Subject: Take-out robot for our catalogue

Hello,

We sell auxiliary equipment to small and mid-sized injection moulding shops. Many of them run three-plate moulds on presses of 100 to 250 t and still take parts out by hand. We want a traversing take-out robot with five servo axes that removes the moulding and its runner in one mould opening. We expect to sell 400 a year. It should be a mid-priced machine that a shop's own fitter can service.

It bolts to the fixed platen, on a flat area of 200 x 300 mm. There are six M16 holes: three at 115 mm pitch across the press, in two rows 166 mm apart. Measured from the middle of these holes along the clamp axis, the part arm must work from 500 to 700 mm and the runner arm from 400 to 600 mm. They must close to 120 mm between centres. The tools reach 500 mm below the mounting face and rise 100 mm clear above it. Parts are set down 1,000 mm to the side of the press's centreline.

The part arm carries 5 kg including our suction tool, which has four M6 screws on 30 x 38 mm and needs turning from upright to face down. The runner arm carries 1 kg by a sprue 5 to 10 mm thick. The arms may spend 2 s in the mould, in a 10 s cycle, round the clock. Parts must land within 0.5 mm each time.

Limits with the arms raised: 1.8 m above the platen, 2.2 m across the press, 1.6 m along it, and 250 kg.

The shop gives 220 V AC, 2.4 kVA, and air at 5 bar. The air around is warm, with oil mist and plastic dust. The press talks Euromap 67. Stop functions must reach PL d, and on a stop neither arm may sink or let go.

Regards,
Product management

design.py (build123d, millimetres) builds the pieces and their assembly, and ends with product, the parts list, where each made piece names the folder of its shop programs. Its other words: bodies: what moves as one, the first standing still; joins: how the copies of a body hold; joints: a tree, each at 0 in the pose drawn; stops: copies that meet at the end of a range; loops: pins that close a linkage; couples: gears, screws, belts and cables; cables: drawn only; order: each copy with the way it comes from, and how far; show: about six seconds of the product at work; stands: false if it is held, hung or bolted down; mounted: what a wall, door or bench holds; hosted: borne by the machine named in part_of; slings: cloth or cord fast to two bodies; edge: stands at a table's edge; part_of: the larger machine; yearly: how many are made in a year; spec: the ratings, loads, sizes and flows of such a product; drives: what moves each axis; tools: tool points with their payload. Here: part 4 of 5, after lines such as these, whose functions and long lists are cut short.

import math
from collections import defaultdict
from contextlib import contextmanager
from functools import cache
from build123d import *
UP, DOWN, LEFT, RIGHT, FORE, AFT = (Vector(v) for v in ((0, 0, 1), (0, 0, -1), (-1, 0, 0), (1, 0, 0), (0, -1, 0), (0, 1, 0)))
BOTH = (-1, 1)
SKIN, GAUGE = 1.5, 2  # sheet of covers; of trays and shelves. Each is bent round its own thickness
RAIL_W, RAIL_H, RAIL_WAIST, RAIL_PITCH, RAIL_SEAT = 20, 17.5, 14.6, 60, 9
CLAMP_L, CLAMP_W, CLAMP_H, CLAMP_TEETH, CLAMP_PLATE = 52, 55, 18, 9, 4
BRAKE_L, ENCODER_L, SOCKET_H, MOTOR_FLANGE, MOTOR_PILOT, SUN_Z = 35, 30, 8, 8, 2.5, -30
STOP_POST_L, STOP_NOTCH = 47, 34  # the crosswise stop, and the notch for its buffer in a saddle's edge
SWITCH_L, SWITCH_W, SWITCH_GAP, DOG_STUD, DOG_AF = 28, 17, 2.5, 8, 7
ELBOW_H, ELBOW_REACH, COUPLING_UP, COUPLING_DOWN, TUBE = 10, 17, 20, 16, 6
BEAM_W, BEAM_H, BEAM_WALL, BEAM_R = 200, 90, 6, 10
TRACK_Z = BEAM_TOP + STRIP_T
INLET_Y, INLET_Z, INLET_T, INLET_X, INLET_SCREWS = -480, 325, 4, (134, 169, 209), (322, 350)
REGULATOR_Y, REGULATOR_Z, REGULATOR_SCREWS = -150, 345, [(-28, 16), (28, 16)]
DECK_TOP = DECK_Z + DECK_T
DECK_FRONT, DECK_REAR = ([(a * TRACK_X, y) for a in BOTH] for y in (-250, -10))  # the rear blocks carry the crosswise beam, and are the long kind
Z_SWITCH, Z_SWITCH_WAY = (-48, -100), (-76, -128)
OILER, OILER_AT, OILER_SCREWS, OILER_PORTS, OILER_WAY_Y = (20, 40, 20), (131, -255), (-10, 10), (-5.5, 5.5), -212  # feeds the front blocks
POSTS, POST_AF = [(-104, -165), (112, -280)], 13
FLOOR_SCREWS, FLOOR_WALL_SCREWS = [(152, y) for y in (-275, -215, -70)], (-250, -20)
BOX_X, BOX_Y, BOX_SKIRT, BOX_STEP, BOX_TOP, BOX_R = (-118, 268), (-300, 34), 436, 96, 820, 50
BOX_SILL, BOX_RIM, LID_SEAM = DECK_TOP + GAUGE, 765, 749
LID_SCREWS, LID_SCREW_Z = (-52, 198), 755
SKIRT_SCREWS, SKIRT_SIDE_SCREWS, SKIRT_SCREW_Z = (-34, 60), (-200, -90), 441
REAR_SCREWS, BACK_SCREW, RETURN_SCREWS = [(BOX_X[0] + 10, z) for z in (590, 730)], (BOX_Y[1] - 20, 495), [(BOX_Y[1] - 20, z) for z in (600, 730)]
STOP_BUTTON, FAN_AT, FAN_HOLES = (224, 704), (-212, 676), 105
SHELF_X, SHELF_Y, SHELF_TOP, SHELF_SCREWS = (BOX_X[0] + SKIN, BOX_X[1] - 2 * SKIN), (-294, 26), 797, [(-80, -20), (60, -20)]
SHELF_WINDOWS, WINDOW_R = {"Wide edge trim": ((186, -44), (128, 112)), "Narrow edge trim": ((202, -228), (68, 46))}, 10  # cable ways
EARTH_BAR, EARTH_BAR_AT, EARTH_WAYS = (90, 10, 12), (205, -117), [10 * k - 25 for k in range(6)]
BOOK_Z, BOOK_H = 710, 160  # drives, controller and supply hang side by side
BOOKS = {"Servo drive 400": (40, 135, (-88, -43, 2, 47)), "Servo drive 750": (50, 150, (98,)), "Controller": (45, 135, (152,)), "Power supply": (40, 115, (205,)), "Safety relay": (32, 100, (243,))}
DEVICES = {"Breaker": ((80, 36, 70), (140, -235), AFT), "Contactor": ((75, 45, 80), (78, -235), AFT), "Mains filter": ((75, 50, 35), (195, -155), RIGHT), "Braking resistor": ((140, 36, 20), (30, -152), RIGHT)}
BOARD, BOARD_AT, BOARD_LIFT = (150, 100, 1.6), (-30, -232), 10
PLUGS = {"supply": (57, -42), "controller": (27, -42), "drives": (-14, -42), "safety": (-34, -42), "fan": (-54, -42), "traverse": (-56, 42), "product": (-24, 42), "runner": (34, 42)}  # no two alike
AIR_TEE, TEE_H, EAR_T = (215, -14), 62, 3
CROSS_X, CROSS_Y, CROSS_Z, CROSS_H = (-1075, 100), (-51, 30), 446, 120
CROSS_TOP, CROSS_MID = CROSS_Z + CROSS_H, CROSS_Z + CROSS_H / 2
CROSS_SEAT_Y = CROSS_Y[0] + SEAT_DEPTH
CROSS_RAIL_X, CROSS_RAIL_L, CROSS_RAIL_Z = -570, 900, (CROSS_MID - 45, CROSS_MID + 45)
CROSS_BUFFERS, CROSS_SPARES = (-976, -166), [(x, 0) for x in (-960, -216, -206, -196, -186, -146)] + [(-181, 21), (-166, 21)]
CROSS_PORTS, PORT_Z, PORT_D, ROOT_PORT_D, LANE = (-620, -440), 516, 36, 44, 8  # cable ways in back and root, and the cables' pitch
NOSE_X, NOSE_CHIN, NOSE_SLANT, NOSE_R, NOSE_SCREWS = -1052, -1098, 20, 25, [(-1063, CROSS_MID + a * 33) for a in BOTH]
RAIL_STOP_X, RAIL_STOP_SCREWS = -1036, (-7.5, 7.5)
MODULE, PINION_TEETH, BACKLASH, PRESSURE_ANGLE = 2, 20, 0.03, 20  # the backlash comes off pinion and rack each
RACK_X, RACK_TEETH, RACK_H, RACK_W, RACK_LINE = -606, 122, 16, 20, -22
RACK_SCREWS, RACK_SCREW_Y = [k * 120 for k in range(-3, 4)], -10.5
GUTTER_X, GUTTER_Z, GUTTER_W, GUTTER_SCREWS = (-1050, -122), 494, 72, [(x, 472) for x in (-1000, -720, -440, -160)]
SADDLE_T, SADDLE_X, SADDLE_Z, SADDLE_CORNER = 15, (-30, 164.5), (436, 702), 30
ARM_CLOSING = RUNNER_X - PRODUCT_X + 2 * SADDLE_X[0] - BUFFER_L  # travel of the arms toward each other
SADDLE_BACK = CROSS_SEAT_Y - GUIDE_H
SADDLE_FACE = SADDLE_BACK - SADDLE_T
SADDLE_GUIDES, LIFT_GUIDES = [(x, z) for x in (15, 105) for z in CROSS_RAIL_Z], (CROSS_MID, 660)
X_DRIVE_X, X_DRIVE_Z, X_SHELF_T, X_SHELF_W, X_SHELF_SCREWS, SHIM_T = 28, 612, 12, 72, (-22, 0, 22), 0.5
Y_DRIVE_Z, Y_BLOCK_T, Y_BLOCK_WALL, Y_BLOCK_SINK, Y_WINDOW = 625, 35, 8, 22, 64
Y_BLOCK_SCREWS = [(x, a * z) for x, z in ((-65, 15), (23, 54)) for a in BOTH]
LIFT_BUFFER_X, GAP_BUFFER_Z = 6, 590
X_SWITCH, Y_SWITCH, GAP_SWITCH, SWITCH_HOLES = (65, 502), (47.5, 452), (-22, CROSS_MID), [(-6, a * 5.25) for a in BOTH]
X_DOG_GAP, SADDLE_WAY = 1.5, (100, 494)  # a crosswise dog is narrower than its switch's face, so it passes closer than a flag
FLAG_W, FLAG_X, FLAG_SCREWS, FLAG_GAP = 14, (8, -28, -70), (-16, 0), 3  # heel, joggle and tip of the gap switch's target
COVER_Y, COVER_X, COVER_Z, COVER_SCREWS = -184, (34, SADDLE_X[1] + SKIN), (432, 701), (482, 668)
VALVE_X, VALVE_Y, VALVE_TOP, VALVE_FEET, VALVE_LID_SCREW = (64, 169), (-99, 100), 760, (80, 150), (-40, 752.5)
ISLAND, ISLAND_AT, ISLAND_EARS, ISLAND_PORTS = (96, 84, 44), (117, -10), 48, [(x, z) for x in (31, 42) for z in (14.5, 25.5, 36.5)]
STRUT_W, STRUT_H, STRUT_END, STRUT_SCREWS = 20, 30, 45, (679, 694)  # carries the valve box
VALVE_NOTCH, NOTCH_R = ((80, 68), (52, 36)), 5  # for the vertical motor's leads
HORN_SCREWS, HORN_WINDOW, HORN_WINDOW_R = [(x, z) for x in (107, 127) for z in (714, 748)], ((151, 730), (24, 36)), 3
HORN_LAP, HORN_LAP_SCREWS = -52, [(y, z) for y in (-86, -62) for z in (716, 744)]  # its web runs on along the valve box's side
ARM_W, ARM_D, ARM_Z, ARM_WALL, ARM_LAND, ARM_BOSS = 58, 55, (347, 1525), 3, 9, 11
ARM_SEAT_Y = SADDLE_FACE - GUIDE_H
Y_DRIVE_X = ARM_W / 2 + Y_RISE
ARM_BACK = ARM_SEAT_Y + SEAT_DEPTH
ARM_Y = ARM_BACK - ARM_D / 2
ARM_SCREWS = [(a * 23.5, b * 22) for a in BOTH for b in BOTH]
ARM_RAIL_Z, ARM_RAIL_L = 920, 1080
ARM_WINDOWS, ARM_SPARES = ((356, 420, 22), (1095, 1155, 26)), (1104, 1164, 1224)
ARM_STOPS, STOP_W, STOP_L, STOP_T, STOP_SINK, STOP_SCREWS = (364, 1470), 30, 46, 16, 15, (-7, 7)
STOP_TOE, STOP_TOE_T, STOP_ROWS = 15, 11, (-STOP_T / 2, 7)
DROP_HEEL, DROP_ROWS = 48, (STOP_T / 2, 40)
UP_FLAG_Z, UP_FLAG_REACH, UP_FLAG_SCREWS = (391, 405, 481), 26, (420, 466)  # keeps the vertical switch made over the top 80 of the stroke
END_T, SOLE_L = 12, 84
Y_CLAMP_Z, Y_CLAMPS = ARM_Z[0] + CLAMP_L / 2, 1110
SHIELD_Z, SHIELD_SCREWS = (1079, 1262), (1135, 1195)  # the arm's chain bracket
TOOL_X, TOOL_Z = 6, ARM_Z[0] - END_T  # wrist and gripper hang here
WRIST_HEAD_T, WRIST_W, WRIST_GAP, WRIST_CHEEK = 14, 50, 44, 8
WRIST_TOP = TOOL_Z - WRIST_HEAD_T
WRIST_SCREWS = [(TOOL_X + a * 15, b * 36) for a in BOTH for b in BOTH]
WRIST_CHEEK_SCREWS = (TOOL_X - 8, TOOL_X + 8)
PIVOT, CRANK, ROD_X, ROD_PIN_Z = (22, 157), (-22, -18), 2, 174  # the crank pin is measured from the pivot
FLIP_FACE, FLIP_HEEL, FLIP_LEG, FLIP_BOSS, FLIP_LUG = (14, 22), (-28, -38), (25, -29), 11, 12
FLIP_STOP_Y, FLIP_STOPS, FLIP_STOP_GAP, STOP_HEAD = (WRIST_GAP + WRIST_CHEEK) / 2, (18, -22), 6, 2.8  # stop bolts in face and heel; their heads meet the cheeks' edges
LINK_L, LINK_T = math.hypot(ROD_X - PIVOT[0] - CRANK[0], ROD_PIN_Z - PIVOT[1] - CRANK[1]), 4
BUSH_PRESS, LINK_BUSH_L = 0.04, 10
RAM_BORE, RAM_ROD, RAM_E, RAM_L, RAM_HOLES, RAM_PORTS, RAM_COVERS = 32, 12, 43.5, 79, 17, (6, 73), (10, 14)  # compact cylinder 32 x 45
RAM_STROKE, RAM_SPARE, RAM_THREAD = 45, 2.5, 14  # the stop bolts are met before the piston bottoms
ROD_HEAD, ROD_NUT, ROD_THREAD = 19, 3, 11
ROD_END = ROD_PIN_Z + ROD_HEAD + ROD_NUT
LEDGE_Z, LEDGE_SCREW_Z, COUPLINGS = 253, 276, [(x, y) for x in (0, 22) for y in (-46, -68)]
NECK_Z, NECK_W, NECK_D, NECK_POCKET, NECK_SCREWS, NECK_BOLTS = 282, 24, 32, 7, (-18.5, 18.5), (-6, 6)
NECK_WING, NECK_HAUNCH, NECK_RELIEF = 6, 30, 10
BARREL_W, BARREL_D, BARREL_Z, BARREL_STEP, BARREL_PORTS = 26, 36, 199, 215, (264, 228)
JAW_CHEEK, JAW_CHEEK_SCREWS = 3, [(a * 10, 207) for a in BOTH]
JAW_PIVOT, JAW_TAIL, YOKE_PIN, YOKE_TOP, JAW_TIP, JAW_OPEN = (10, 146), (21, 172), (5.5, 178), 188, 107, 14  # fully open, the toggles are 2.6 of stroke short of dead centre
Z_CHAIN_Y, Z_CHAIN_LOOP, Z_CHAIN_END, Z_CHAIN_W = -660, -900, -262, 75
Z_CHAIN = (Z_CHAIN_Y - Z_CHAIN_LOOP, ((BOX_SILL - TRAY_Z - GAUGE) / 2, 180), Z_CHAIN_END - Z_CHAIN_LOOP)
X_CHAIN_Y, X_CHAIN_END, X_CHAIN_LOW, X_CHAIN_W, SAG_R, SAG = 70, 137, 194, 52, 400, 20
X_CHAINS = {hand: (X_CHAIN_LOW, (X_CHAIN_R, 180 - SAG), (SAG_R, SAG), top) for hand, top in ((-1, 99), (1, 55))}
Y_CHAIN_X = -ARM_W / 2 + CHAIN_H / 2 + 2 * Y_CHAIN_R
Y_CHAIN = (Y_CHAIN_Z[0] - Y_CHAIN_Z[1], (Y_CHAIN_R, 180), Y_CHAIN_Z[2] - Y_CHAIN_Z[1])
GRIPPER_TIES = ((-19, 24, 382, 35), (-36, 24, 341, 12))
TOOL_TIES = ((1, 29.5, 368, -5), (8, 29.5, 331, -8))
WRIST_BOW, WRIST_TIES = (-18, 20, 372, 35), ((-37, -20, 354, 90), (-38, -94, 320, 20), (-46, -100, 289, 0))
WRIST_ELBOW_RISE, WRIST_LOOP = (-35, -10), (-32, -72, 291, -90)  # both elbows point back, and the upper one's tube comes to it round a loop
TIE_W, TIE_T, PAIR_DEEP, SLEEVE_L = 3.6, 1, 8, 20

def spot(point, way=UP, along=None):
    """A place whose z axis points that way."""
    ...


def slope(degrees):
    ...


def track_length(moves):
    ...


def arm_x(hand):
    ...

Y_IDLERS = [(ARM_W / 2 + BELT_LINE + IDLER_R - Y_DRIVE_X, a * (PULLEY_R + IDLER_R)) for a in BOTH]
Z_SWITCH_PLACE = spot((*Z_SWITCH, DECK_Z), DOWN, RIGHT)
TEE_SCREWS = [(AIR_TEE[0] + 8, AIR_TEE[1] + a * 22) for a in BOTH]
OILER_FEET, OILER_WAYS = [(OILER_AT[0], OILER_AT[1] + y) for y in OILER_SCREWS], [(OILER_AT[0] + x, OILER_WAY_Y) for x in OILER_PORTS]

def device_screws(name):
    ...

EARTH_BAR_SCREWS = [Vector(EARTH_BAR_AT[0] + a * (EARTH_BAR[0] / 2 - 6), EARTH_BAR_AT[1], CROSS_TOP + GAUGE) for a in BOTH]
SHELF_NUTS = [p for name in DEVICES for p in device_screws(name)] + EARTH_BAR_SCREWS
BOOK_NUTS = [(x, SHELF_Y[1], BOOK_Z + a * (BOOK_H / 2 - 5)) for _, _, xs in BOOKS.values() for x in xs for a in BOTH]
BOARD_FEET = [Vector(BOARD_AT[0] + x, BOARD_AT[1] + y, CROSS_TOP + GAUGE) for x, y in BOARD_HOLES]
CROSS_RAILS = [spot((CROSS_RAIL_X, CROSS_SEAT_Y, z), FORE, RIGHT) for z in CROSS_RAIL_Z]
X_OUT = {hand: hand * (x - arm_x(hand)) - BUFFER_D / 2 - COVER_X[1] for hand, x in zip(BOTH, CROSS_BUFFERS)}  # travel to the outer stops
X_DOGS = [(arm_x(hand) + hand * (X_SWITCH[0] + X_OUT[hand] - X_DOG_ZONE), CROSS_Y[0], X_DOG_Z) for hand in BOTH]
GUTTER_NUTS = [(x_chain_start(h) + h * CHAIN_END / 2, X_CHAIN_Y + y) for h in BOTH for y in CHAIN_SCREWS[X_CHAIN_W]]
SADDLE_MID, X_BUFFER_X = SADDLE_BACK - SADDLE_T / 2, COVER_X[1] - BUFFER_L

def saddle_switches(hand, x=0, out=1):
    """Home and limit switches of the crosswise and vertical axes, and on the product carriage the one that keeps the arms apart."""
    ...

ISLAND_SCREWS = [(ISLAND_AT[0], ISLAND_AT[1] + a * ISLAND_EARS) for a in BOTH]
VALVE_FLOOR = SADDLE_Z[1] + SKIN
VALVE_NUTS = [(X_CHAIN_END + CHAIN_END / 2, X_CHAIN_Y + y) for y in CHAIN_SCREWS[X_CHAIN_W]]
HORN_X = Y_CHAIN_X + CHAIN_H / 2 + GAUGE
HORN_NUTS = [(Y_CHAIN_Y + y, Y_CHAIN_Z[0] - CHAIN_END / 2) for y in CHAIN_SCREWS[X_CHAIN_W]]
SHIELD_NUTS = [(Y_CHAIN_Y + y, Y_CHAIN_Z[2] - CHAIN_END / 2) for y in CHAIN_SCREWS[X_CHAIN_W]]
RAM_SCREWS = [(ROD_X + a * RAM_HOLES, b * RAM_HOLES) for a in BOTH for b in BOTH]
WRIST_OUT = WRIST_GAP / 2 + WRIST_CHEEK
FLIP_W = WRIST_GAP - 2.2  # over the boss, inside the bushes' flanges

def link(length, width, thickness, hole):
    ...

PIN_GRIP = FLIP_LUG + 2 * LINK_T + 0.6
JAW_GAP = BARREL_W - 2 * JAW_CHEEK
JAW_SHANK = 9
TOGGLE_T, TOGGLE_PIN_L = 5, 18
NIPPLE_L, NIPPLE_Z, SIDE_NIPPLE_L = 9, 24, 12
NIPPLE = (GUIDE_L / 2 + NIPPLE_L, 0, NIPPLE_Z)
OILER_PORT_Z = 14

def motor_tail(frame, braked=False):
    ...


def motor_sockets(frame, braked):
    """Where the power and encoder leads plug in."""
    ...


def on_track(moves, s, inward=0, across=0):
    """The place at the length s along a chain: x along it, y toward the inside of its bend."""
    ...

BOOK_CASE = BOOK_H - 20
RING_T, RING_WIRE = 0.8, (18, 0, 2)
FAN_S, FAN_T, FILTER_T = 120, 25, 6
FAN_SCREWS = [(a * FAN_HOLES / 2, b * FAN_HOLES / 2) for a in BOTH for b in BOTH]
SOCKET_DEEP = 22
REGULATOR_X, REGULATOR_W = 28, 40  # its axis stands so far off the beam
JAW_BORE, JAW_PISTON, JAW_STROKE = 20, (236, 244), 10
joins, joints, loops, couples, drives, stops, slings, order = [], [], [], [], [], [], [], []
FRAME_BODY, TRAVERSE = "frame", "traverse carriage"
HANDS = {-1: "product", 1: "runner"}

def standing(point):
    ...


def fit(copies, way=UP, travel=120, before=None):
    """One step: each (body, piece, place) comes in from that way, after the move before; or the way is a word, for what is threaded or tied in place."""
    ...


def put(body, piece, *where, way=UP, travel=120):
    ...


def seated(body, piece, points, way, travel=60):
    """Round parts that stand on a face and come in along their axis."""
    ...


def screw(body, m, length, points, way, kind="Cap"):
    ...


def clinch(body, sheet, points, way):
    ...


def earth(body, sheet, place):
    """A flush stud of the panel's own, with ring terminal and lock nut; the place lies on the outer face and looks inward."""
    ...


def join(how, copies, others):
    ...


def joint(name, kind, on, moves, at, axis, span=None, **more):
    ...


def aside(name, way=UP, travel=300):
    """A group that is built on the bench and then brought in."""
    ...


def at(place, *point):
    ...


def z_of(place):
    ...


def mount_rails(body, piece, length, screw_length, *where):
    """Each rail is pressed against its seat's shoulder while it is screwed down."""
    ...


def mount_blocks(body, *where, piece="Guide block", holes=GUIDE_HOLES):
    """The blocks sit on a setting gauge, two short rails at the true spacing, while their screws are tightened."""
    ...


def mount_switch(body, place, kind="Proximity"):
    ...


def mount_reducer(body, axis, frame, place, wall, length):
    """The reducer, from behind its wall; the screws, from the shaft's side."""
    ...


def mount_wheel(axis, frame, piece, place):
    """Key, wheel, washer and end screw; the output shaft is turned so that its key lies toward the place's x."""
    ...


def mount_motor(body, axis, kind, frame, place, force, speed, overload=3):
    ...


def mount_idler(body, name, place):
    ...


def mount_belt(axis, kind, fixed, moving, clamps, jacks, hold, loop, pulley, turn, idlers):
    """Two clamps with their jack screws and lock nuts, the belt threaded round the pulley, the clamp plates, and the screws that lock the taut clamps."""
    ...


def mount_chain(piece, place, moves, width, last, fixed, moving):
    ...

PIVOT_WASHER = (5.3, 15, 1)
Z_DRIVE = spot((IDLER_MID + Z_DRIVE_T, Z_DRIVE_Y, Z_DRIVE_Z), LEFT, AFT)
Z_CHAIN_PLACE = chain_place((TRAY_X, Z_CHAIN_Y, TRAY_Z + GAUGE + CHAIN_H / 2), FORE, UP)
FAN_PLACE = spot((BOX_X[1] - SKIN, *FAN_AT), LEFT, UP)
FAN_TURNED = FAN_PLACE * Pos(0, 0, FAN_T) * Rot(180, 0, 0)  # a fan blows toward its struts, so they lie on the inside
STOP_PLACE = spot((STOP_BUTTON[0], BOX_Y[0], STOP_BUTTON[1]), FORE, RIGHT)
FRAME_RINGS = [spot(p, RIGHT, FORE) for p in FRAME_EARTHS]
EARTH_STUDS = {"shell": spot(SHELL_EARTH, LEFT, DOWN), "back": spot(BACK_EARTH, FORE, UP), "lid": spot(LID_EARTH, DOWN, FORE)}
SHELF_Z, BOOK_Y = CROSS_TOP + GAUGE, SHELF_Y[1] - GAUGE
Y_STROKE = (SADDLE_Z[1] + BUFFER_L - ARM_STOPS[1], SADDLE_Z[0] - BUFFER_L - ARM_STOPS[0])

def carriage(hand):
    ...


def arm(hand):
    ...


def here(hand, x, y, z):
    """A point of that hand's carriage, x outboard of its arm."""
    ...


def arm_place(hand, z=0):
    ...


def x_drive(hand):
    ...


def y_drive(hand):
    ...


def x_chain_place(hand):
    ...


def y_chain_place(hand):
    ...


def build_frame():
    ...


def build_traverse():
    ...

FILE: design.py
def build_crosswise():
    body, (y0, y1) = TRAVERSE, CROSS_Y
    mount_rails(body, "Crosswise rail", CROSS_RAIL_L, 20, *CROSS_RAILS)
    put(body, "Rack", Pos(RACK_X, RACK_LINE, CROSS_TOP))
    screw(body, 5, 20, [(RACK_X + x, RACK_LINE + RACK_SCREW_Y, CROSS_TOP + RACK_H - 5.5) for x in RACK_SCREWS], UP)
    seated(body, "Dog", X_DOGS, FORE)
    with aside("chain gutter", AFT, 120):
        clinch(body, put(body, "Chain gutter", Pos()), [(*p, GUTTER_Z - GAUGE) for p in GUTTER_NUTS], DOWN)
    screw(body, 5, 8, [(x, y1 + GAUGE, z) for x, z in GUTTER_SCREWS], AFT, "Button")
    buffers = {}
    for hand in (1, -1):
        with aside(carriage(hand), LEFT, 900):
            put(carriage(hand), f"{HANDS[hand].title()} saddle", Pos(arm_x(hand), 0, 0))
            # Every grease nipple looks out over one of the saddle's edges
            mount_blocks(carriage(hand), *[spot(here(hand, x, CROSS_SEAT_Y, z), FORE, RIGHT * (hand if x > X_SWITCH[0] else -hand)) for x, z in SADDLE_GUIDES])
            mount_blocks(carriage(hand), *[spot(here(hand, 0, ARM_SEAT_Y, z), AFT, DOWN * hand) for z in LIFT_GUIDES], piece="Lift guide block")
            buffers[hand] = seated(carriage(hand), "Buffer", [here(hand, X_BUFFER_X, SADDLE_MID, CROSS_MID)], RIGHT * hand, 45)
            for place, kind in zip(saddle_switches(hand, arm_x(hand), hand), ("Proximity", "Proximity", "Gap")):
                mount_switch(carriage(hand), place, kind)
            if hand > 0:
                put(carriage(hand), "Gap flag", Pos(arm_x(hand), 0, 0), way=AFT, travel=30)
                screw(carriage(hand), 4, 8, [here(hand, x, SADDLE_BACK + GAUGE, GAP_SWITCH[1]) for x in FLAG_SCREWS], AFT, "Button")
                between = seated(carriage(hand), "Buffer", [here(hand, SADDLE_X[0], SADDLE_MID, GAP_BUFFER_Z)], LEFT, 25)
        # Each carriage has its whole stroke while the other stands at its outer stop
        span = sorted((hand * X_OUT[hand], -hand * ARM_CLOSING - hand * X_OUT[-hand]))
        joint(f"{HANDS[hand]} crosswise", "slide", body, carriage(hand), here(hand, 0, CROSS_SEAT_Y - RAIL_H, CROSS_MID), RIGHT, span, after={f"{HANDS[-hand]} crosswise": -hand * X_OUT[-hand]})
        stops.append({"joint": f"{HANDS[hand]} crosswise", "at": span[hand < 0], "between": ["Product saddle-1", *between]})
    posts = seated(body, "Stop post", [(x, y0, CROSS_MID) for x in CROSS_BUFFERS], FORE)
    screw(body, 8, 60, [(x, y0 - STOP_POST_L, CROSS_MID) for x in CROSS_BUFFERS], FORE)
    stops.extend({"joint": f"{HANDS[hand]} crosswise", "at": hand * X_OUT[hand], "between": [*buffers[hand], post]} for hand, post in zip(BOTH, posts))
    place = spot((RAIL_STOP_X, y0, CROSS_RAIL_Z[1]), FORE, RIGHT)
    put(body, "Rail stop", place, way=FORE)
    screw(body, 4, 20, [at(place, x, 0, 11.5) for x in RAIL_STOP_SCREWS], FORE)
    with aside("nose", LEFT, 100):
        band = put(body, "Nose band", Pos())
        join("weld", put(body, "Nose side", Pos(0, y0, 0), way=FORE) + put(body, "Nose side", Pos(0, y1 + SKIN, 0), way=AFT), band)
    for y, way in ((y0 - SKIN, FORE), (y1 + SKIN, AFT)):
        screw(body, 4, 8, [(x, y, z) for x, z in NOSE_SCREWS], way, "Button")


def build_carriage_drives(hand):
    body, name = carriage(hand), HANDS[hand]
    axis, place = f"{name} crosswise", x_drive(hand)
    radius = MODULE * PINION_TEETH / 2
    tooth = 180 / PINION_TEETH - 90 - math.degrees((place.position.X - RACK_X) / radius)
    put(body, "Valve strut", here(hand, ISLAND_AT[0], 0, 0))
    screw(body, 6, 20, [here(hand, ISLAND_AT[0], SADDLE_FACE + 6.5, z) for z in STRUT_SCREWS], FORE)
    put(body, "Mesh shim", spot(here(hand, X_DRIVE_X, SADDLE_BACK, X_DRIVE_Z - X_SHELF_T / 2), AFT, RIGHT), way=AFT, travel=20)
    with aside(f"{axis} drive", UP, 200):
        put(body, "Motor shelf", place.position)
        mount_reducer(body, axis, 60, place, X_SHELF_T, 20)
        pinion = mount_wheel(axis, 60, "Pinion", spot(place.position, DOWN, RIGHT.rotate(Axis.Z, tooth)))
        mount_motor(body, axis, "Crosswise", 60, place, 300, 1250)
    screw(body, 6, 20, [here(hand, X_DRIVE_X + x, SADDLE_FACE + 6.5, X_DRIVE_Z - X_SHELF_T / 2) for x in X_SHELF_SCREWS], FORE)
    couples.append({"follows": f"{axis} output", "drive": axis, "ratio": math.degrees(1 / radius), "between": [pinion, "Rack-1"]})
    axis, place = f"{name} vertical", y_drive(hand)
    base = Pos(here(hand, Y_DRIVE_X, SADDLE_FACE - Y_BLOCK_T, Y_DRIVE_Z)) * Rot(0, 90 - 90 * hand, 0)
    with aside(f"{axis} drive", FORE, 150):
        put(body, "Lift drive block", base)
        mount_reducer(body, axis, 60, place, Y_BLOCK_WALL, 16)
        pulley = mount_wheel(axis, 60, "Vertical pulley", place)
        idlers = [mount_idler(body, f"{name} idler {k + 1}", spot(at(base, x, 0, z), FORE)) for k, (x, z) in enumerate(Y_IDLERS)]
    screw(body, 6, 25, [at(base, x, Y_BLOCK_SINK, z) for x, z in Y_BLOCK_SCREWS], FORE)
    # 2 m/s at 3,750 rpm; the drive limits its torque. The brake holds 295 N at the belt, twice the loaded arm
    mount_motor(body, axis, "Vertical", 60, place, 245, 2000, 2)
    return pulley, idlers


WRIST = arm_place(-1)
WRIST_AXIS = (at(WRIST, PIVOT[0], 0, PIVOT[1]), FORE)
WRIST_ELBOWS = [spot(at(WRIST, ROD_X - RAM_E / 2, 0, WRIST_TOP - z), RIGHT, AFT.rotate(Axis.X, rise)) for z, rise in zip(RAM_PORTS, WRIST_ELBOW_RISE)]
COUPLING_PLACES = [here(-1, x, ARM_Y + y, LEDGE_Z) for x, y in COUPLINGS]


def build_wrist():
    body, flip, rod, bar = arm(-1), "tool plate", "wrist rod", "wrist link"
    pivot, pins = WRIST * Pos(PIVOT[0], 0, PIVOT[1]), [at(WRIST, ROD_X, 0, ROD_PIN_Z), at(WRIST, PIVOT[0] + CRANK[0], 0, PIVOT[1] + CRANK[1])]
    cheek_y = WRIST_OUT - WRIST_CHEEK / 2

    def cheek(a):
        copy = put(body, "Wrist cheek", WRIST * Pos(0, -a * cheek_y, 0), way=AFT * a, travel=40)
        screw(body, 4, 16, [at(WRIST, x, -a * cheek_y, TOOL_Z - 6) for x in WRIST_CHEEK_SCREWS], UP)
        return copy[0]

    def link(a):
        return put(bar, "Wrist link", spot(pins[0] + AFT * (a * (PIN_GRIP - LINK_T - 0.3) / 2), FORE, pins[1] - pins[0]), way=RIGHT, travel=50)

    def bush(carrier, eye, pin):
        join("press", seated(carrier, "Link bush", [pin + AFT * LINK_BUSH_L / 2], FORE, 20), eye)

    def stop_bolts(way, x, z, sides):
        feet = [spot(at(pivot, x, a * FLIP_STOP_Y, z), way, way.cross(AFT)) for a in sides]
        put(flip, "Thin nut M4", *feet, way=way, travel=10)
        return put(flip, "Stop screw", *[p * Pos(0, 0, FLIP_STOP_GAP - STOP_HEAD) for p in feet], way=way, travel=14)[0]

    with aside("wrist", DOWN, 100):
        put(body, "Wrist head", WRIST * Pos(0, 0, WRIST_TOP))
        cylinder = fit([(body, "Wrist cylinder", WRIST * Pos(ROD_X, 0, WRIST_TOP)), (rod, "Wrist rod", WRIST * Pos(ROD_X, 0, ROD_END))], DOWN)
        screw(body, 6, 20, [at(WRIST, x, y, TOOL_Z - 6.5) for x, y in RAM_SCREWS], UP)
        put(body, "Throttle elbow", *WRIST_ELBOWS, way=RIGHT, travel=20)
        seated(rod, "Rod stud", [at(WRIST, ROD_X, 0, ROD_END - ROD_THREAD)], DOWN, 30)
        seated(rod, "Thin nut M6", [at(WRIST, ROD_X, 0, ROD_END)], DOWN, 30)
        with aside("rod head", DOWN, 30):
            bush(rod, put(rod, "Rod head", WRIST * Pos(ROD_X, 0, ROD_PIN_Z)), pins[0])
        rear = cheek(1)
        put(body, "Wrist shaft", spot(pivot.position, FORE), way=FORE)
        with aside("tool plate", FORE, 80):
            plate = put(flip, "Tool plate", pivot)
            for a in BOTH:
                join("press", seated(flip, "Bush", [pivot.position + AFT * (a * FLIP_W / 2)], AFT * a, 30), plate)
            bush(flip, plate, pins[1])
            bolts = [stop_bolts(RIGHT, FLIP_FACE[0], FLIP_STOPS[0], BOTH), stop_bolts(UP, FLIP_STOPS[1], FLIP_HEEL[0], [-1])]
        link(1)
        link(-1)
        put(bar, "Link pin", *[spot(p + FORE * PIN_GRIP / 2, AFT) for p in pins], way=FORE, travel=30)
        put(bar, "Link clip", *[spot(p + AFT * (PIN_GRIP / 2 + 0.05), AFT, LEFT) for p in pins], way=RIGHT, travel=40)
        stop_bolts(UP, FLIP_STOPS[1], FLIP_HEEL[0], [1])
        cheek(-1)
        for a in BOTH:
            seated(body, "Pivot washer", [pivot.position + AFT * (a * WRIST_OUT)], AFT * a, 20)
            screw(body, 5, 10, [pivot.position + AFT * (a * (WRIST_OUT + PIVOT_WASHER[2]))], AFT * a, "Button")
    screw(body, 5, 20, [at(WRIST, x, y, WRIST_TOP + 5.5) for x, y in WRIST_SCREWS], DOWN)
    put(body, "Coupling ledge", here(-1, COUPLINGS[-1][0], ARM_Y, 0), way=FORE)
    screw(body, 4, 8, [here(-1, x, ARM_Y - WRIST_OUT - GAUGE, LEDGE_SCREW_Z) for x, _ in COUPLINGS[::2]], FORE, "Button")
    seated(body, "Coupling", COUPLING_PLACES, UP, 30)
    seated(body, "Coupling nut", [p + DOWN * GAUGE for p in COUPLING_PLACES], DOWN, 30)
    joint("wrist", "hinge", body, flip, *WRIST_AXIS, (0, 90))
    joint("wrist rod", "slide", body, rod, pins[0], UP, (-RAM_SPARE, RAM_STROKE - RAM_SPARE))
    joint("wrist link", "hinge", rod, bar, pins[0], FORE)
    loops.append({"between": [bar, flip], "at": standing(pins[1]), "axis": list(FORE)})
    stops.extend({"joint": "wrist", "at": angle, "between": [bolt, rear]} for angle, bolt in zip((0, 90), bolts))
    # At 5 bar: the least of the lifting stroke, and upright. 5 kg, 40 off the face, ask 3 N m at rest, and 6.8 at the vertical axis's ramp of 12 m/s2
    drives.append({"joint": "wrist", "by": cylinder, "rated": 6.5, "peak": 8.4, "speed": 225})


GRIPPER = arm_place(1) * Pos(TOOL_X, 0, 0)
GRIPPER_ELBOWS = [spot(at(GRIPPER, 0, -BARREL_D / 2, z), FORE, (LEFT + UP).normalized()) for z in BARREL_PORTS]


def build_gripper():
    """It is built lying on its side, one layer after another."""
    body, rod, sides = arm(1), "gripper rod", {-1: "front", 1: "rear"}
    pins, tails, pivots = ({a: at(GRIPPER, 0, a * y, z) for a in BOTH} for y, z in (YOKE_PIN, JAW_TAIL, JAW_PIVOT))

    def pinned(carrier, piece, place, points, way):
        """The pins are pressed in on the bench, down to the floor of a nest."""
        with aside(f"{carrier} with pins", way, 35):
            eye = put(carrier, piece, place)
            mouth = at(place, 1, 0, 0) - place.position
            join("press", seated(carrier, "Toggle pin", [p - mouth * TOGGLE_PIN_L / 2 for p in points], mouth, 30), eye)

    def toggles(b):
        for a, name in sides.items():
            put(f"{name} toggles", "Toggle", spot(pins[a] + RIGHT * (b * (JAW_GAP + JAW_SHANK) / 4), RIGHT, tails[a] - pins[a]), way=RIGHT * b, travel=20)

    def cheek(b):
        put(body, "Gripper cheek", GRIPPER * Rot(0, 0, 90 + 90 * b) * Pos((JAW_CHEEK - BARREL_W) / 2, 0, 0), way=RIGHT * b, travel=30)
        screw(body, 4, 8, [at(GRIPPER, b * BARREL_W / 2, y, z) for y, z in JAW_CHEEK_SCREWS], RIGHT * b, "Button")

    with aside("gripper", DOWN, 60):
        cylinder = fit([(body, "Gripper cylinder", GRIPPER), (rod, "Gripper rod", GRIPPER * Pos(0, 0, YOKE_TOP))])
        put(body, "Gripper neck", GRIPPER)
        screw(body, 4, 40, [at(GRIPPER, x, 0, TOOL_Z - 25) for x in NECK_BOLTS], UP)
        put(body, "Elbow", *GRIPPER_ELBOWS, way=FORE, travel=20)
        pinned(rod, "Yoke", GRIPPER, pins.values(), DOWN)
        toggles(-1)
        cheek(-1)
        seated(body, "Jaw pin", pivots.values(), RIGHT, 40)
        for a, name in sides.items():
            pinned(f"{name} jaw", "Jaw", GRIPPER * Rot(0, 0, 90 - 90 * a), [tails[a]], RIGHT)
            joint(f"{name} jaw", "hinge", body, f"{name} jaw", pivots[a], RIGHT * a, (0, JAW_OPEN))
            joint(f"{name} toggles", "hinge", rod, f"{name} toggles", pins[a], RIGHT)
            loops.append({"between": [f"{name} toggles", f"{name} jaw"], "at": standing(tails[a]), "axis": list(RIGHT)})
        toggles(1)
        cheek(1)
    screw(body, 5, 16, [at(GRIPPER, x, 0, TOOL_Z - NECK_WING) for x in NECK_SCREWS], DOWN)
    joint("gripper rod", "slide", body, rod, at(GRIPPER, 0, 0, YOKE_TOP), UP, (0, JAW_STROKE))
    drives.append({"joint": "front jaw", "by": cylinder, "rated": 2.3, "peak": 6, "speed": 140})  # at 5 bar, on a sprue of 12 and shut; 95 N on one of 9


def build_arm(hand, pulley, idlers):
    body, name, upright, out = arm(hand), HANDS[hand], Pos(arm_x(hand), ARM_Y, 0), RIGHT * hand
    axis = f"{name} vertical"
    with aside(body, UP, 1300):
        put(body, "Arm profile", upright)
        mount_rails(body, "Vertical rail", ARM_RAIL_L, 20, spot(here(hand, 0, ARM_SEAT_Y, ARM_RAIL_Z), AFT, UP))
        put(body, "Arm cap", arm_place(hand, ARM_Z[1]))
        screw(body, 5, 20, [at(upright, x, y, ARM_Z[1] + END_T - 5.5) for x, y in ARM_SCREWS], UP)
    joint(axis, "slide", carriage(hand), body, here(hand, 0, ARM_SEAT_Y + RAIL_H, sum(LIFT_GUIDES) / 2), UP, Y_STROKE)
    put(body, "Up flag", here(hand, (ARM_W + GAUGE) / 2, ARM_BACK, 0), way=FORE, travel=80)
    screw(body, 4, 10, [here(hand, ARM_W / 2 + GAUGE, ARM_Y + ARM_SCREWS[-1][1], z) for z in UP_FLAG_SCREWS], out, "Button")
    kinds = (("Arm stop", STOP_ROWS, STOP_TOE_T, 20, DOWN), ("Drop stop", DROP_ROWS, STOP_L - STOP_SINK, 40, UP))
    for end, z, seat_z, (piece, rows, foot, length, way) in zip(Y_STROKE[::-1], ARM_STOPS, SADDLE_Z, kinds):
        buffer = seated(carriage(hand), "Buffer", [here(hand, LIFT_BUFFER_X, SADDLE_MID, seat_z)], way, 25)
        place = spot(here(hand, 0, ARM_BACK, z), AFT, LEFT)
        stop = put(body, piece, place, way=AFT)
        screw(body, 6, 40, [at(place, x, rows[0], STOP_L - STOP_SINK) for x in STOP_SCREWS], AFT)
        screw(body, 6, length, [at(place, x, rows[1], foot) for x in STOP_SCREWS], AFT)
        stops.append({"joint": axis, "at": end, "between": stop + buffer})
    put(body, "Arm sole", arm_place(hand, TOOL_Z), way=DOWN, travel=60)
    screw(body, 5, 20, [at(upright, x, y, TOOL_Z + 5.5) for x, y in ARM_SCREWS], DOWN)
    clamps = [spot(here(hand, ARM_W / 2, ARM_Y, z), out, way) for z, way in ((Y_CLAMP_Z, DOWN), (Y_CLAMP_Z + Y_CLAMPS, UP))]
    jacks = [(0, END_T - 5.5, "Cap screw M5x20"), (ARM_Z[1] - Y_CLAMP_Z - Y_CLAMPS - CLAMP_L / 2, END_T, "Jack bolt")]
    mount_belt(axis, "Vertical", body, carriage(hand), clamps, jacks, 35, spot(here(hand, ARM_W / 2 + CLAMP_H, ARM_Y, Y_DRIVE_Z), out, UP), pulley, hand, idlers)
    if hand < 0:
        build_wrist()
    else:
        build_gripper()


def dress_carriage(hand):
    body, name, origin, out = carriage(hand), HANDS[hand].title(), Pos(arm_x(hand), 0, 0), RIGHT * hand
    with aside(f"{name} valve box", UP, 150):
        box = put(body, f"{name} valve box", origin)
        clinch(body, box, [here(hand, x, y, SADDLE_Z[1]) for x, y in VALVE_NUTS], DOWN)
        clinch(body, box, [here(hand, x, VALVE_Y[0] + SKIN, z) for x, z in HORN_SCREWS], AFT)
        for x, way in ((VALVE_X[0] + SKIN, out), (VALVE_X[1] - SKIN, -out)):
            clinch(body, box, [here(hand, x, *VALVE_LID_SCREW)], way)
        clinch(body, box, [here(hand, VALVE_X[1] - SKIN, y, z) for y, z in HORN_LAP_SCREWS], -out)
        join("clamp", put(body, "Notch trim", spot(here(hand, *VALVE_NOTCH[0], SADDLE_Z[1]), UP, out), way=-out, travel=50), box)
    screw(body, 5, 12, [here(hand, x, SADDLE_MID, VALVE_FLOOR) for x in VALVE_FEET], UP)
    put(body, "Valve island", here(hand, *ISLAND_AT, VALVE_FLOOR))
    screw(body, 4, 12, [here(hand, x, y, VALVE_FLOOR + EAR_T) for x, y in ISLAND_SCREWS], UP, "Button")
    mount_chain(f"{name} crosswise chain", x_chain_place(hand), X_CHAINS[hand], X_CHAIN_W, 1, TRAVERSE, body)
    with aside(f"{name} chain horn", FORE, 150):
        bracket = put(body, f"{name} chain horn", origin)
        clinch(body, bracket, [here(hand, HORN_X, y, z) for y, z in HORN_NUTS], out)
    screw(body, 4, 6, [here(hand, x, VALVE_Y[0] - GAUGE, z) for x, z in HORN_SCREWS], FORE, "Button")
    screw(body, 4, 6, [here(hand, HORN_X, y, z) for y, z in HORN_LAP_SCREWS], out, "Button")
    (x, z), _ = HORN_WINDOW
    join("clamp", put(body, "Horn trim", spot(here(hand, x, VALVE_Y[0] + SKIN, z), FORE, RIGHT), way="threaded"), box + bracket)
    with aside(f"{name} chain shield", FORE, 150):
        clinch(arm(hand), put(arm(hand), f"{name} chain shield", origin), [here(hand, -ARM_W / 2 - SKIN, y, z) for y, z in SHIELD_NUTS], -out)
    screw(arm(hand), 4, 10, [here(hand, -ARM_W / 2 - SKIN, ARM_Y + ARM_SCREWS[0][1], z) for z in SHIELD_SCREWS], -out, "Button")
    mount_chain("Vertical chain", y_chain_place(hand), Y_CHAIN, X_CHAIN_W, -1, body, arm(hand))
    put(body, "Valve lid", here(hand, sum(VALVE_X) / 2, 0, 0))
    for x, way in ((VALVE_X[0] - SKIN, -out), (VALVE_X[1] + SKIN, out)):
        screw(body, 4, 6, [here(hand, x, *VALVE_LID_SCREW)], way, "Button")
    fit([(body, f"{name} cover", origin)], out, 115, UP * 300)  # last, so that belt and idlers can be got at
    screw(body, 4, 8, [here(hand, COVER_X[1], SADDLE_MID, z) for z in COVER_SCREWS], out, "Button")

def build_control_box():
    body, (x0, x1), (y0, y1) = TRAVERSE, BOX_X, BOX_Y
    put(body, "Air tee", Pos(*AIR_TEE, BOX_SILL))
    screw(body, 4, 8, [(*p, BOX_SILL + EAR_T) for p in TEE_SCREWS], UP, "Button")
    mount_chain("Traverse chain", Z_CHAIN_PLACE, Z_CHAIN, Z_CHAIN_W, 1, FRAME_BODY, body)
    with aside("equipment shelf"):
        shelf = put(body, "Equipment shelf", Pos())
        clinch(body, shelf, [p + DOWN * GAUGE for p in SHELF_NUTS], DOWN)
        clinch(body, shelf, BOOK_NUTS, AFT)
        for x, inward in zip(SHELF_X, (RIGHT, LEFT)):
            clinch(body, shelf, [Vector(x, *p) + inward * GAUGE for p in RETURN_SCREWS], inward)
        join("press", put(body, "Board standoff", *[p + DOWN * GAUGE for p in BOARD_FEET], way=DOWN, travel=20), shelf)
        for name, (middle, _) in SHELF_WINDOWS.items():
            join("clamp", put(body, name, Pos(*middle, CROSS_TOP), way="threaded"), shelf)
    screw(body, 6, 12, [(*p, SHELF_Z) for p in POSTS + SHELF_SCREWS], UP)
    for name, (_, _, xs) in BOOKS.items():
        put(body, name, *[Pos(x, BOOK_Y, BOOK_Z) for x in xs], way=FORE, travel=350)
        screw(body, 4, 8, [(x, BOOK_Y - EAR_T, BOOK_Z + a * (BOOK_H / 2 - 5)) for x in xs for a in BOTH], FORE, "Button")
    for name, (_, point, along) in DEVICES.items():
        put(body, name, spot((*point, SHELF_Z), UP, along), travel=300)
        screw(body, 4, 8, [p + UP * EAR_T for p in device_screws(name)], UP, "Button")
    put(body, "Earth bar", Pos(*EARTH_BAR_AT, SHELF_Z), travel=40)
    screw(body, 4, 16, [p + UP * EARTH_BAR[2] for p in EARTH_BAR_SCREWS], UP)
    put(body, "IO board", Pos(*BOARD_AT, SHELF_Z + BOARD_LIFT), travel=300)
    screw(body, 3, 6, [p + UP * (BOARD_LIFT + BOARD[2]) for p in BOARD_FEET], UP)
    with aside("box shell", UP, 450):
        shell = put(body, "Box shell", Pos())
        clinch(body, shell, [(x, y0 + SKIN, LID_SCREW_Z) for x in LID_SCREWS], AFT)
        clinch(body, shell, [(x, y1 - SKIN, z) for x, z in REAR_SCREWS], FORE)
        earth(body, shell, EARTH_STUDS["shell"])
        fit([(body, "Fan frame", FAN_TURNED), (body, "Fan rotor", FAN_TURNED)], LEFT, 60)
        put(body, "Fan filter", spot((x1, *FAN_AT), RIGHT, AFT), way=RIGHT)
        screw(body, 4, 40, [at(FAN_PLACE, x, y, -SKIN - FILTER_T) for x, y in FAN_SCREWS], RIGHT, "Button")
        seated(body, "Lock nut M4", [at(FAN_PLACE, x, y, FAN_T) for x, y in FAN_SCREWS], LEFT, 20)
        fit([(body, "Stop button body", STOP_PLACE), (body, "Stop button head", STOP_PLACE)], FORE)
        seated(body, "Stop button nut", [at(STOP_PLACE, 0, 0, -SKIN)], AFT, 30)
        put(body, "Stop button contacts", STOP_PLACE, way=AFT, travel=30)
    screw(body, 4, 8, [(x, y0, SKIRT_SCREW_Z) for x in SKIRT_SCREWS], FORE, "Button")
    screw(body, 4, 8, [(x0, y, SKIRT_SCREW_Z) for y in SKIRT_SIDE_SCREWS], LEFT, "Button")
    screw(body, 4, 6, [(x0, *p) for p in RETURN_SCREWS], LEFT, "Button")
    screw(body, 4, 6, [(x1, y, BOX_SILL + 12) for y in FLOOR_WALL_SCREWS], RIGHT, "Button")
    with aside("box back", AFT, 50):
        back = put(body, "Box back", Pos())
        clinch(body, back, [(x, y1, LID_SCREW_Z) for x in LID_SCREWS], FORE)
        clinch(body, back, [(x1 - 2 * SKIN, *BACK_SCREW)], LEFT)
        earth(body, back, EARTH_STUDS["back"])
    screw(body, 4, 6, [(x1, *BACK_SCREW)], RIGHT, "Button")
    screw(body, 4, 8, [(x1, *p) for p in RETURN_SCREWS], RIGHT, "Button")
    screw(body, 4, 6, [(x, y1 + SKIN, z) for x, z in REAR_SCREWS], AFT, "Button")
    with aside("box lid", UP, 120):
        earth(body, put(body, "Box lid", Pos()), EARTH_STUDS["lid"])
    for y, way in ((y0 - SKIN, FORE), (y1 + 2 * SKIN, AFT)):
        screw(body, 4, 6, [(x, y, LID_SCREW_Z) for x in LID_SCREWS], way, "Button")


build_frame()
build_traverse()
build_crosswise()
for which in (1, -1):
    build_arm(which, *build_carriage_drives(which))
build_control_box()
for which in (1, -1):
    dress_carriage(which)


# ---------------------------------------------------------------- cables and tubes

cables = []
BLACK, GREY, ORANGE, YELLOW, GREEN, WHITE, EARTH = "black rubber", "grey rubber", "#d9661a rubber", "#d9a514 plastic", "#4fae2a plastic", "#e6ece8 plastic", "#9ab52a plastic"


def run(body, *corners, bend=20):
    """Points and headings along straight runs with rounded corners."""
    points = [Vector(c) for c in corners]
    legs = [(b - a).length / (1 + (0 < k < len(points) - 2)) for k, (a, b) in enumerate(zip(points, points[1:]))]
    way = [(points[0], points[1] - points[0])]
    for a, b, c, before, after in zip(points, points[1:], points[2:], legs, legs[1:]):
        reach = min(bend * slope((b - a).get_angle(c - b) / 2), before, after)
        way += [(b + (a - b).normalized() * reach, b - a), (b + (c - b).normalized() * reach, c - b)]
    way.append((points[-1], points[-1] - points[-2]))
    return [(body, point, heading) for point, heading in way]


def in_chain(place, moves, lane, fixed, moving):
    """The way through a chain; a lane is measured toward the inside of the bend and across."""
    marks = [track_length(moves[:k]) for k in range(len(moves) + 1)]
    marks.insert(2, (marks[1] + marks[2]) / 2)
    spots = [place * on_track(moves, s, *lane) for s in marks]
    return [(fixed if k < 3 else moving, p.position, at(p, 1, 0, 0) - p.position) for k, p in enumerate(spots)]


def cable(d, finish, *ways):
    points = [p for way in ways for p in way]
    kept = points[:1] + [b for a, b in zip(points, points[1:]) if (a[1] - b[1]).length > 1]
    cables.append({"d": d, "finish": finish, "through": [[body, standing(point), [round(v, 3) for v in heading.normalized()]] for body, point, heading in kept]})


def book(name, k=0, x=0, z=-50):
    """A terminal on the front of a drive, the controller or the supply."""
    wide, deep, xs = BOOKS[name]
    return Vector(xs[k] + (x or -1) * (wide / 2 - 10), BOOK_Y - deep - (5 if x > 0 else 8), BOOK_Z + z)


def terminal(name, end, pole=1):
    (length, wide, high), point, along = DEVICES[name]
    return Vector(*point, SHELF_Z + 0.7 * high) + along * (end * (length / 2 - 7)) + UP.cross(along) * (pole * wide / 4)


def header(name):
    """A plug on the I/O board."""
    return Vector(*BOARD_AT, SHELF_Z + BOARD_LIFT + BOARD[2]) + Vector(PLUGS[name])


def hop(d, finish, a, way_a, b, way_b, reach=25):
    """A short lead in the box, from terminal to terminal."""
    cable(d, finish, run(TRAVERSE, a, a + way_a * reach, b + way_b * reach, b, bend=3 * d))


def wire_supply():
    """From the sockets and the regulator through the traverse chain into the box."""
    ends = [(terminal("Breaker", -1, -1), UP), (book("Controller", x=-1), FORE), (book("Controller", x=1), FORE)]
    for x, across, d, finish, (end, way) in zip(INLET_X, (24, 8, -8), (10, 10, 12), (BLACK, GREY, GREY), ends):
        chain = in_chain(Z_CHAIN_PLACE, Z_CHAIN, (0, across), FRAME_BODY, TRAVERSE)
        first, last = chain[0][1], chain[-1][1]
        riser = Vector(max(last.X, 176), -228, last.Z)
        cable(d, finish, run(FRAME_BODY, (x, INLET_Y - SOCKET_DEEP, INLET_Z), (x, INLET_Y - 60, INLET_Z), first + AFT * 50, first, bend=60), chain,
              run(TRAVERSE, last, riser, (riser.X, riser.Y, 690 if way == UP else end.Z), end + way * (73 if way == UP else 40), end, bend=3 * d))
    # The pendant's stop and enabling switch, and the press's stop and guard, have two channels each, in leads of their own
    for x, across, z in zip(INLET_X[1:], (8, -8), (-42, -58)):
        chain = in_chain(Z_CHAIN_PLACE, Z_CHAIN, (10, across), FRAME_BODY, TRAVERSE)
        first, last, end, pin = chain[0][1], chain[-1][1], book("Safety relay", z=z), Vector(x, INLET_Y - SOCKET_DEEP, INLET_Z + 7)
        cable(6, YELLOW, run(FRAME_BODY, pin, pin + FORE * 38, first + AFT * 50, first, bend=60), chain,
              run(TRAVERSE, last, (last.X, -214, last.Z), (last.X, -214, end.Z), end + FORE * 50, end, bend=18))
    chain = in_chain(Z_CHAIN_PLACE, Z_CHAIN, (0, -24), FRAME_BODY, TRAVERSE)
    first, last, outlet = chain[0][1], chain[-1][1], Vector(BEAM_W / 2 + REGULATOR_X, REGULATOR_Y - REGULATOR_W / 2 - 8, REGULATOR_Z)
    cable(8, GREEN, run(FRAME_BODY, outlet, outlet + FORE * 110, (122, -440, 182), (122, -560, 182), (first.X, -520, first.Z), first, bend=60), chain,
          run(TRAVERSE, last, (last.X, -225, last.Z), (last.X, -225, 553), (*AIR_TEE, 553), (*AIR_TEE, BOX_SILL + TEE_H - 8), bend=26))


def wire_earth():
    """From the mains connector to the beam, through the chain to the bar, and from there to each panel and unit."""
    d, top = 3.5, SHELF_Z + 42
    drives_way, filter_way, shell_way, back_way, lid_way, mains_way = (Vector(EARTH_BAR_AT[0] + x, EARTH_BAR_AT[1], SHELF_Z + EARTH_BAR[2] - 6) for x in EARTH_WAYS)
    inlet, onward = (at(p, *RING_WIRE) for p in FRAME_RINGS)
    pin = Vector(INLET_X[0] - 7, INLET_Y - SOCKET_DEEP, INLET_Z)
    cable(d, EARTH, run(FRAME_BODY, pin, pin + FORE * 45, (inlet.X, pin.Y - 45, inlet.Z), inlet, bend=3 * d))
    chain = in_chain(Z_CHAIN_PLACE, Z_CHAIN, (0, 32), FRAME_BODY, TRAVERSE)
    first, last = chain[0][1], chain[-1][1]
    cable(d, EARTH, run(FRAME_BODY, onward, onward + FORE * 40, (first.X, onward.Y - 60, 335), first + AFT * 40, first, bend=30), chain,
          run(TRAVERSE, last, (last.X, -205, last.Z), (last.X, -205, 548), (last.X, -88, 548), (last.X, -88, top), (mains_way.X, mains_way.Y, top), mains_way, bend=3 * d))
    shell, back, lid = (at(p * Pos(0, 0, SKIN), *RING_WIRE) for p in EARTH_STUDS.values())
    for way, rise, corners in (
        (drives_way, 40, [book("Servo drive 750", z=-60) + FORE * 30, book("Servo drive 750", z=-60)]),
        (filter_way, 54, [terminal("Mains filter", -1) + UP * 36, terminal("Mains filter", -1)]),
        (shell_way, 46, [(shell.X, shell.Y, SHELF_Z + 52), shell]),
        (back_way, 40, [(back.X - 6, -40, top + 4), (back.X, -4, top + 4), (back.X, -4, 553), (back.X, back.Y, 553), back]),
        (lid_way, 52, [(lid.X - 15, -130, 700), (lid.X - 25, -230, 750), (lid.X, -130, 785), (lid.X, -130, lid.Z), lid]),  # with slack to lay the lid aside
    ):
        cable(d, EARTH, run(TRAVERSE, way, way + UP * rise, *corners, bend=3 * d))


def wire_box():
    hop(6, BLACK, terminal("Breaker", 1), UP, terminal("Mains filter", -1, -1), UP, 45)
    hop(6, BLACK, terminal("Mains filter", 1), UP, book("Power supply"), FORE, 40)
    cable(6, BLACK, run(TRAVERSE, terminal("Mains filter", 1, -1), terminal("Mains filter", 1, -1) + UP * 85, terminal("Contactor", -1) + UP * 54, terminal("Contactor", -1)))
    feeds = [book("Servo drive 750")] + [book("Servo drive 400", k) for k in (3, 2, 1, 0)]
    hop(6, BLACK, terminal("Contactor", 1), UP, feeds[0], FORE, 36)
    buses = [book("Controller", x=1, z=-10), book("Servo drive 750", x=1, z=-10)] + [book("Servo drive 400", k, 1, -10) for k in (3, 2, 1, 0)]
    links = [p + UP * 48 for p in feeds]
    torque_off = [book("Safety relay", x=1), book("Servo drive 750", x=1)] + [book("Servo drive 400", k, 1) for k in (3, 2, 1, 0)]
    brakes = [book("Servo drive 400", k, z=-18) for k in (1, 3)]
    cable(4, YELLOW, run(TRAVERSE, torque_off[0], (torque_off[0].X, -148, torque_off[0].Z), (torque_off[1].X, -160, torque_off[1].Z), torque_off[1], bend=12))
    for d, finish, row in ((6, BLACK, feeds), (5, GREY, buses), (5, ORANGE, links), (4, YELLOW, torque_off[1:]), (3, BLACK, brakes)):
        for a, b in zip(row, row[1:]):
            hop(d, finish, a, FORE, b, FORE)
    hop(4, WHITE, terminal("Braking resistor", 1), UP, book("Servo drive 750", z=-10), FORE, 30)
    hop(4, GREY, book("Power supply", x=1), FORE, book("Controller", x=1, z=-2), FORE, 40)
    hop(4, GREY, book("Power supply", x=1, z=-10), FORE, book("Safety relay", z=-18), FORE, 30)
    ends = {"supply": (5, GREY, book("Power supply", z=-10), FORE), "controller": (6, GREY, book("Controller", z=-10), FORE), "drives": (3, BLACK, brakes[0], FORE),
            "safety": (4, YELLOW, book("Safety relay", z=-2), FORE), "fan": (3, BLACK, at(FAN_TURNED, FAN_S / 2, 0, 2), UP)}
    for k, (name, (d, finish, end, way)) in enumerate(ends.items()):
        plug, top, lead = header(name), 730 + 9 * k, end + way * 20
        cable(d, finish, run(TRAVERSE, plug, (plug.X, plug.Y, top), (lead.X, lead.Y, top), lead, end, bend=3 * d))
    for start, way, z, top in ((at(STOP_PLACE, 0, 0, -47), AFT, -4, 775), (terminal("Contactor", 1, -1), UP, -16, 783)):
        end, lead = book("Safety relay", x=1, z=z), start + way * 20
        cable(4, YELLOW, run(TRAVERSE, start, lead, (lead.X, lead.Y, top), (end.X, end.Y - 24 + z, top), end + FORE * (24 - z), end, bend=12))
    plug, tail, (x, y) = header("traverse"), at(Z_SWITCH_PLACE, -SWITCH_L / 2, 0, SWITCH_W / 2), Z_SWITCH_WAY
    cable(3, BLACK, run(TRAVERSE, tail, (x, tail.Y, tail.Z), (x, y, tail.Z), (x, y, 552), (130, -90, 552), (130, -90, 606), (plug.X, -90, 606), (plug.X, plug.Y, 606), plug, bend=9))
    for k, (finish, socket) in enumerate(zip((ORANGE, BLACK), motor_sockets(80, False))):
        end, start = at(Z_DRIVE, *socket), Vector(BOOKS["Servo drive 750"][2][0] + 8 - 16 * k, -60 - 10 * k, BOOK_Z - BOOK_CASE / 2)
        cable(7, finish, run(TRAVERSE, start, (start.X, start.Y, 600), (end.X, start.Y, 600), (end.X, start.Y, end.Z), end, bend=21))


def wire_carriage(hand):
    """Six lines through the crosswise beam and its chain: two to each motor, a signal cable, and air."""
    body, port, moves = carriage(hand), CROSS_PORTS[hand > 0], X_CHAINS[hand]
    island = here(hand, *ISLAND_AT, VALVE_FLOOR) + AFT * (ISLAND[1] / 2)
    for column in (0, 1):
        y, across = sum(CROSS_Y) / 2 + LANE * (column + hand - 0.5), LANE * (1 - 2 * column)
        for row, finish in enumerate((ORANGE, BLACK, GREY if column else GREEN)):
            z, drop = PORT_Z + LANE * (1 - row), 140 + LANE * row
            chain = in_chain(x_chain_place(hand), moves, (LANE * (1 - row), across), TRAVERSE, body)
            first, last = chain[0][1], chain[-1][1]
            if row < 2:
                x = BOOKS["Servo drive 400"][2][column + 1 + hand] + 16 * row - 8
                start = [(x, y, BOOK_Z - BOOK_CASE / 2), (x, y, 592 + 8 * row), (drop, y, 592 + 8 * row), (drop, y, z)]
                if column:
                    socket = at(y_drive(hand), *motor_sockets(60, True)[row])
                    down = here(hand, 70 + 8 * row, last.Y, last.Z)
                    end = [down, (down.X, down.Y, 680), (down.X - hand * 12, socket.Y, socket.Z), socket]
                else:
                    socket = at(x_drive(hand), *motor_sockets(60, False)[row])
                    end = [(socket.X, last.Y, last.Z), (socket.X, last.Y, socket.Z), socket]
            else:
                plug = header(HANDS[hand])
                start = [plug, (plug.X, plug.Y, 614), (plug.X, y, 614), (drop, y, 614), (drop, y, z)] if column else [(AIR_TEE[0] - 8, AIR_TEE[1] + hand * 8, z)]
                x = island.X - hand * (10 + 12 * column)
                end = [(x, last.Y, last.Z), (x, island.Y, last.Z)]
            turn = port + across
            cable(6, finish, run(TRAVERSE, *start, (turn, y, z), (turn, first.Y, z), first - RIGHT * hand * 20, first), chain, run(body, last, *end))
    brake = at(y_drive(hand), 30, 0, motor_tail(60) - BRAKE_L / 2)
    cable(4, BLACK, run(body, brake, here(hand, 72, brake.Y, brake.Z), here(hand, 72, brake.Y, 730), here(hand, 72, island.Y, 730), bend=12))
    back, (u, z), gap = SADDLE_BACK + 1.6, SADDLE_WAY, (SADDLE_GUIDES[0][0] + SADDLE_GUIDES[-1][0]) / 2
    for k, switch in enumerate(saddle_switches(hand)):  # their leads lie flat on the saddle's back, and go up between its blocks
        tail, lane, top = at(switch, -SWITCH_L / 2, 0, SWITCH_W / 2), gap + (0, 3.5, -3.5)[k], 80 + 4 * k
        ways = [[(tail.X + SWITCH_W / 2, back, 498), (86, back, 498), (86, back, 519), (lane, back, 519)],
                [tail, (u, tail.Y - 10, tail.Z), (u, tail.Y - 10, z), (u, back, z), (u, back, 523), (lane, back, 523)],
                [tail, (20, back, tail.Z), (46, back, tail.Z), (lane, back, 526)]]
        corners = [*ways[k], (lane, back, 582), (top, back, 598), (top, back, 664), (top, 58, 664), (top, 58, 738), (top, island.Y, 738)]
        cable(3, BLACK, run(body, *[here(hand, *c) for c in corners], bend=9))


def station(hand, x, out, z, lean, beside=False):
    """The tubes run along its z. They lie abreast along its y, which points to the right, or beside the arm to the rear."""
    way, across = (DOWN.rotate(Axis.X, lean), LEFT) if beside else (DOWN.rotate(Axis.Y, hand * lean), AFT)
    return spot(here(hand, x, ARM_Y - ARM_D / 2 - out, z), way, across)


def tie_on(hand, piece, stations, beside=False):
    ties = [station(hand, *s, beside) for s in stations]
    put(arm(hand), piece, *ties, way="tied")
    return ties


def through(body, ties, x, y):
    return [(body, at(p, x, y, a * 1.5), z_of(p)) for p in ties for a in BOTH]


def wire_arm(hand):
    """From the valves through horn, chain and profile, and out at the arm's foot."""
    body, face, mouth, r, lines = arm(hand), ARM_Y - ARM_D / 2, ARM_WINDOWS[0][1], TUBE / 2, []
    if hand < 0:
        ties = tie_on(hand, "Bundle tie", TOOL_TIES)
        seated(body, "Marker sleeve", [p + UP * COUPLING_UP for p in COUPLING_PLACES], UP, 25)
        for p, (a, b), finish in zip(COUPLING_PLACES, [(a, b) for b in (r, -r) for a in (r, -r)], (GREEN, GREEN, YELLOW, YELLOW)):
            lines.append((through(body, ties, a, b) + run(body, p + UP * (COUPLING_UP + SLEEVE_L), p + UP * 8), finish))
        for a, b, finish, low in ((1, 2, YELLOW, 186), (0, 3, GREEN, 192)):  # the tool's ports are looped until a tool is fitted
            p, q = COUPLING_PLACES[a], COUPLING_PLACES[b]
            cable(TUBE, finish, run(body, p + DOWN * 6, (p.X, p.Y, low), (q.X, q.Y, low), q + DOWN * 6))
        ties, elbows = [station(hand, *WRIST_BOW), *tie_on(hand, "Cable tie", WRIST_TIES, beside=True)], WRIST_ELBOWS[::-1]
        ways = [through(body, ties, r - PAIR_DEEP / 2, r), through(body, ties[:-1], r - PAIR_DEEP / 2, -r) + through(body, [station(hand, *WRIST_LOOP, beside=True)], 0, 0)]
    else:
        ties, elbows = tie_on(hand, "Cable tie", GRIPPER_TIES), GRIPPER_ELBOWS
        ways = [through(body, ties, r - PAIR_DEEP / 2, y) for y in (r, -r)]
    for way, p, finish in zip(ways, elbows, (GREEN, YELLOW)):
        lines.append((way + run(body, at(p, ELBOW_REACH, 0, ELBOW_H), at(p, ELBOW_REACH - 8, 0, ELBOW_H)), finish))
    for k, (end, finish) in enumerate(lines):
        (x, z), column, row = ISLAND_PORTS[k], k // 3, k % 3
        chain = in_chain(y_chain_place(hand), Y_CHAIN, (Y_CHAIN_X - ISLAND_AT[0] - x, hand * (11 - 11 * row)), carriage(hand), body)
        first, last, start = chain[0][1], chain[-1][1], here(hand, ISLAND_AT[0] + x, ISLAND_AT[1] - ISLAND[1] / 2 + 8, VALVE_FLOOR + z)
        u, depth, top, low = 3.5 - 7 * column, ARM_Y - 12 + 8 * row, 1128 + 8 * row, mouth - 14 - 8 * row
        cable(TUBE, finish, run(carriage(hand), start, (first.X, first.Y, start.Z), first), chain,
              run(body, last, (last.X, last.Y, top), here(hand, u, face - 8, top), here(hand, u, depth, top), here(hand, u, depth, low), here(hand, u, face, low), bend=60), end)
    chain = in_chain(y_chain_place(hand), Y_CHAIN, (0, hand * 19), carriage(hand), body)
    first, last, start = chain[0][1], chain[-1][1], here(hand, Y_CHAIN_X, ISLAND_AT[1] - ISLAND[1] / 2, VALVE_FLOOR + 20)
    sensor, low = (at(WRIST, ROD_X - RAM_E / 2, 12, 262), 380) if hand < 0 else (at(GRIPPER, -BARREL_W / 2, -8, 250), 392)
    cable(3, BLACK, run(carriage(hand), start, (first.X, first.Y, start.Z), first), chain,
          run(body, last, (last.X, last.Y, 1119), here(hand, 0, face - 4, 1119), here(hand, 0, ARM_Y - 19, 1119), here(hand, 0, ARM_Y - 19, low), here(hand, -4, face - 3, low), bend=30),
          through(body, ties, PAIR_DEEP / 2 - 1.5, 0), run(body, sensor - RIGHT * hand * 6 + UP * 4, sensor))


def lay_oil_tubes():
    """From the distributor down through the deck, and forward to the two front blocks."""
    y, under, port = BOX_Y[0] - 22, TRACK_Z + NIPPLE_Z, Vector(OILER_AT[0], OILER_AT[1] + OILER[1] / 2 - 4, DECK_TOP + OILER_PORT_Z)
    left, right = (at(spot((*p, TRACK_Z), UP, FORE), *NIPPLE) for p in DECK_FRONT)
    loop = [(left.X, y, under), (-134, y, 432), (-134, y, 494), (-50, y, 498), (45, y, 430), (OILER_WAYS[1][0], y, 430)]
    for nipple, corners, (x, way) in ((left, loop, OILER_WAYS[1]), (right, [(right.X, y + 6, under), (OILER_WAYS[0][0], y + 6, under)], OILER_WAYS[0])):
        cable(4, WHITE, run(TRAVERSE, nipple, *corners, (x, BOX_Y[0] + 20, under), bend=40)[:-1], run(TRAVERSE, (x, BOX_Y[0] + 20, under), (x, way, under), (x, way, port.Z), (x, port.Y, port.Z), bend=12))


wire_supply()
wire_earth()
wire_box()
lay_oil_tubes()
for which in BOTH:
    wire_carriage(which)
    wire_arm(which)


# ---------------------------------------------------------------- product

STEEL, SHEET, ALLOY, PROFILE, C45, FREE_CUTTING = "mild steel S235", "steel DC01", "aluminium 6061-T6", "aluminium 6063-T6", "steel C45", "free-cutting steel 11SMnPb30"
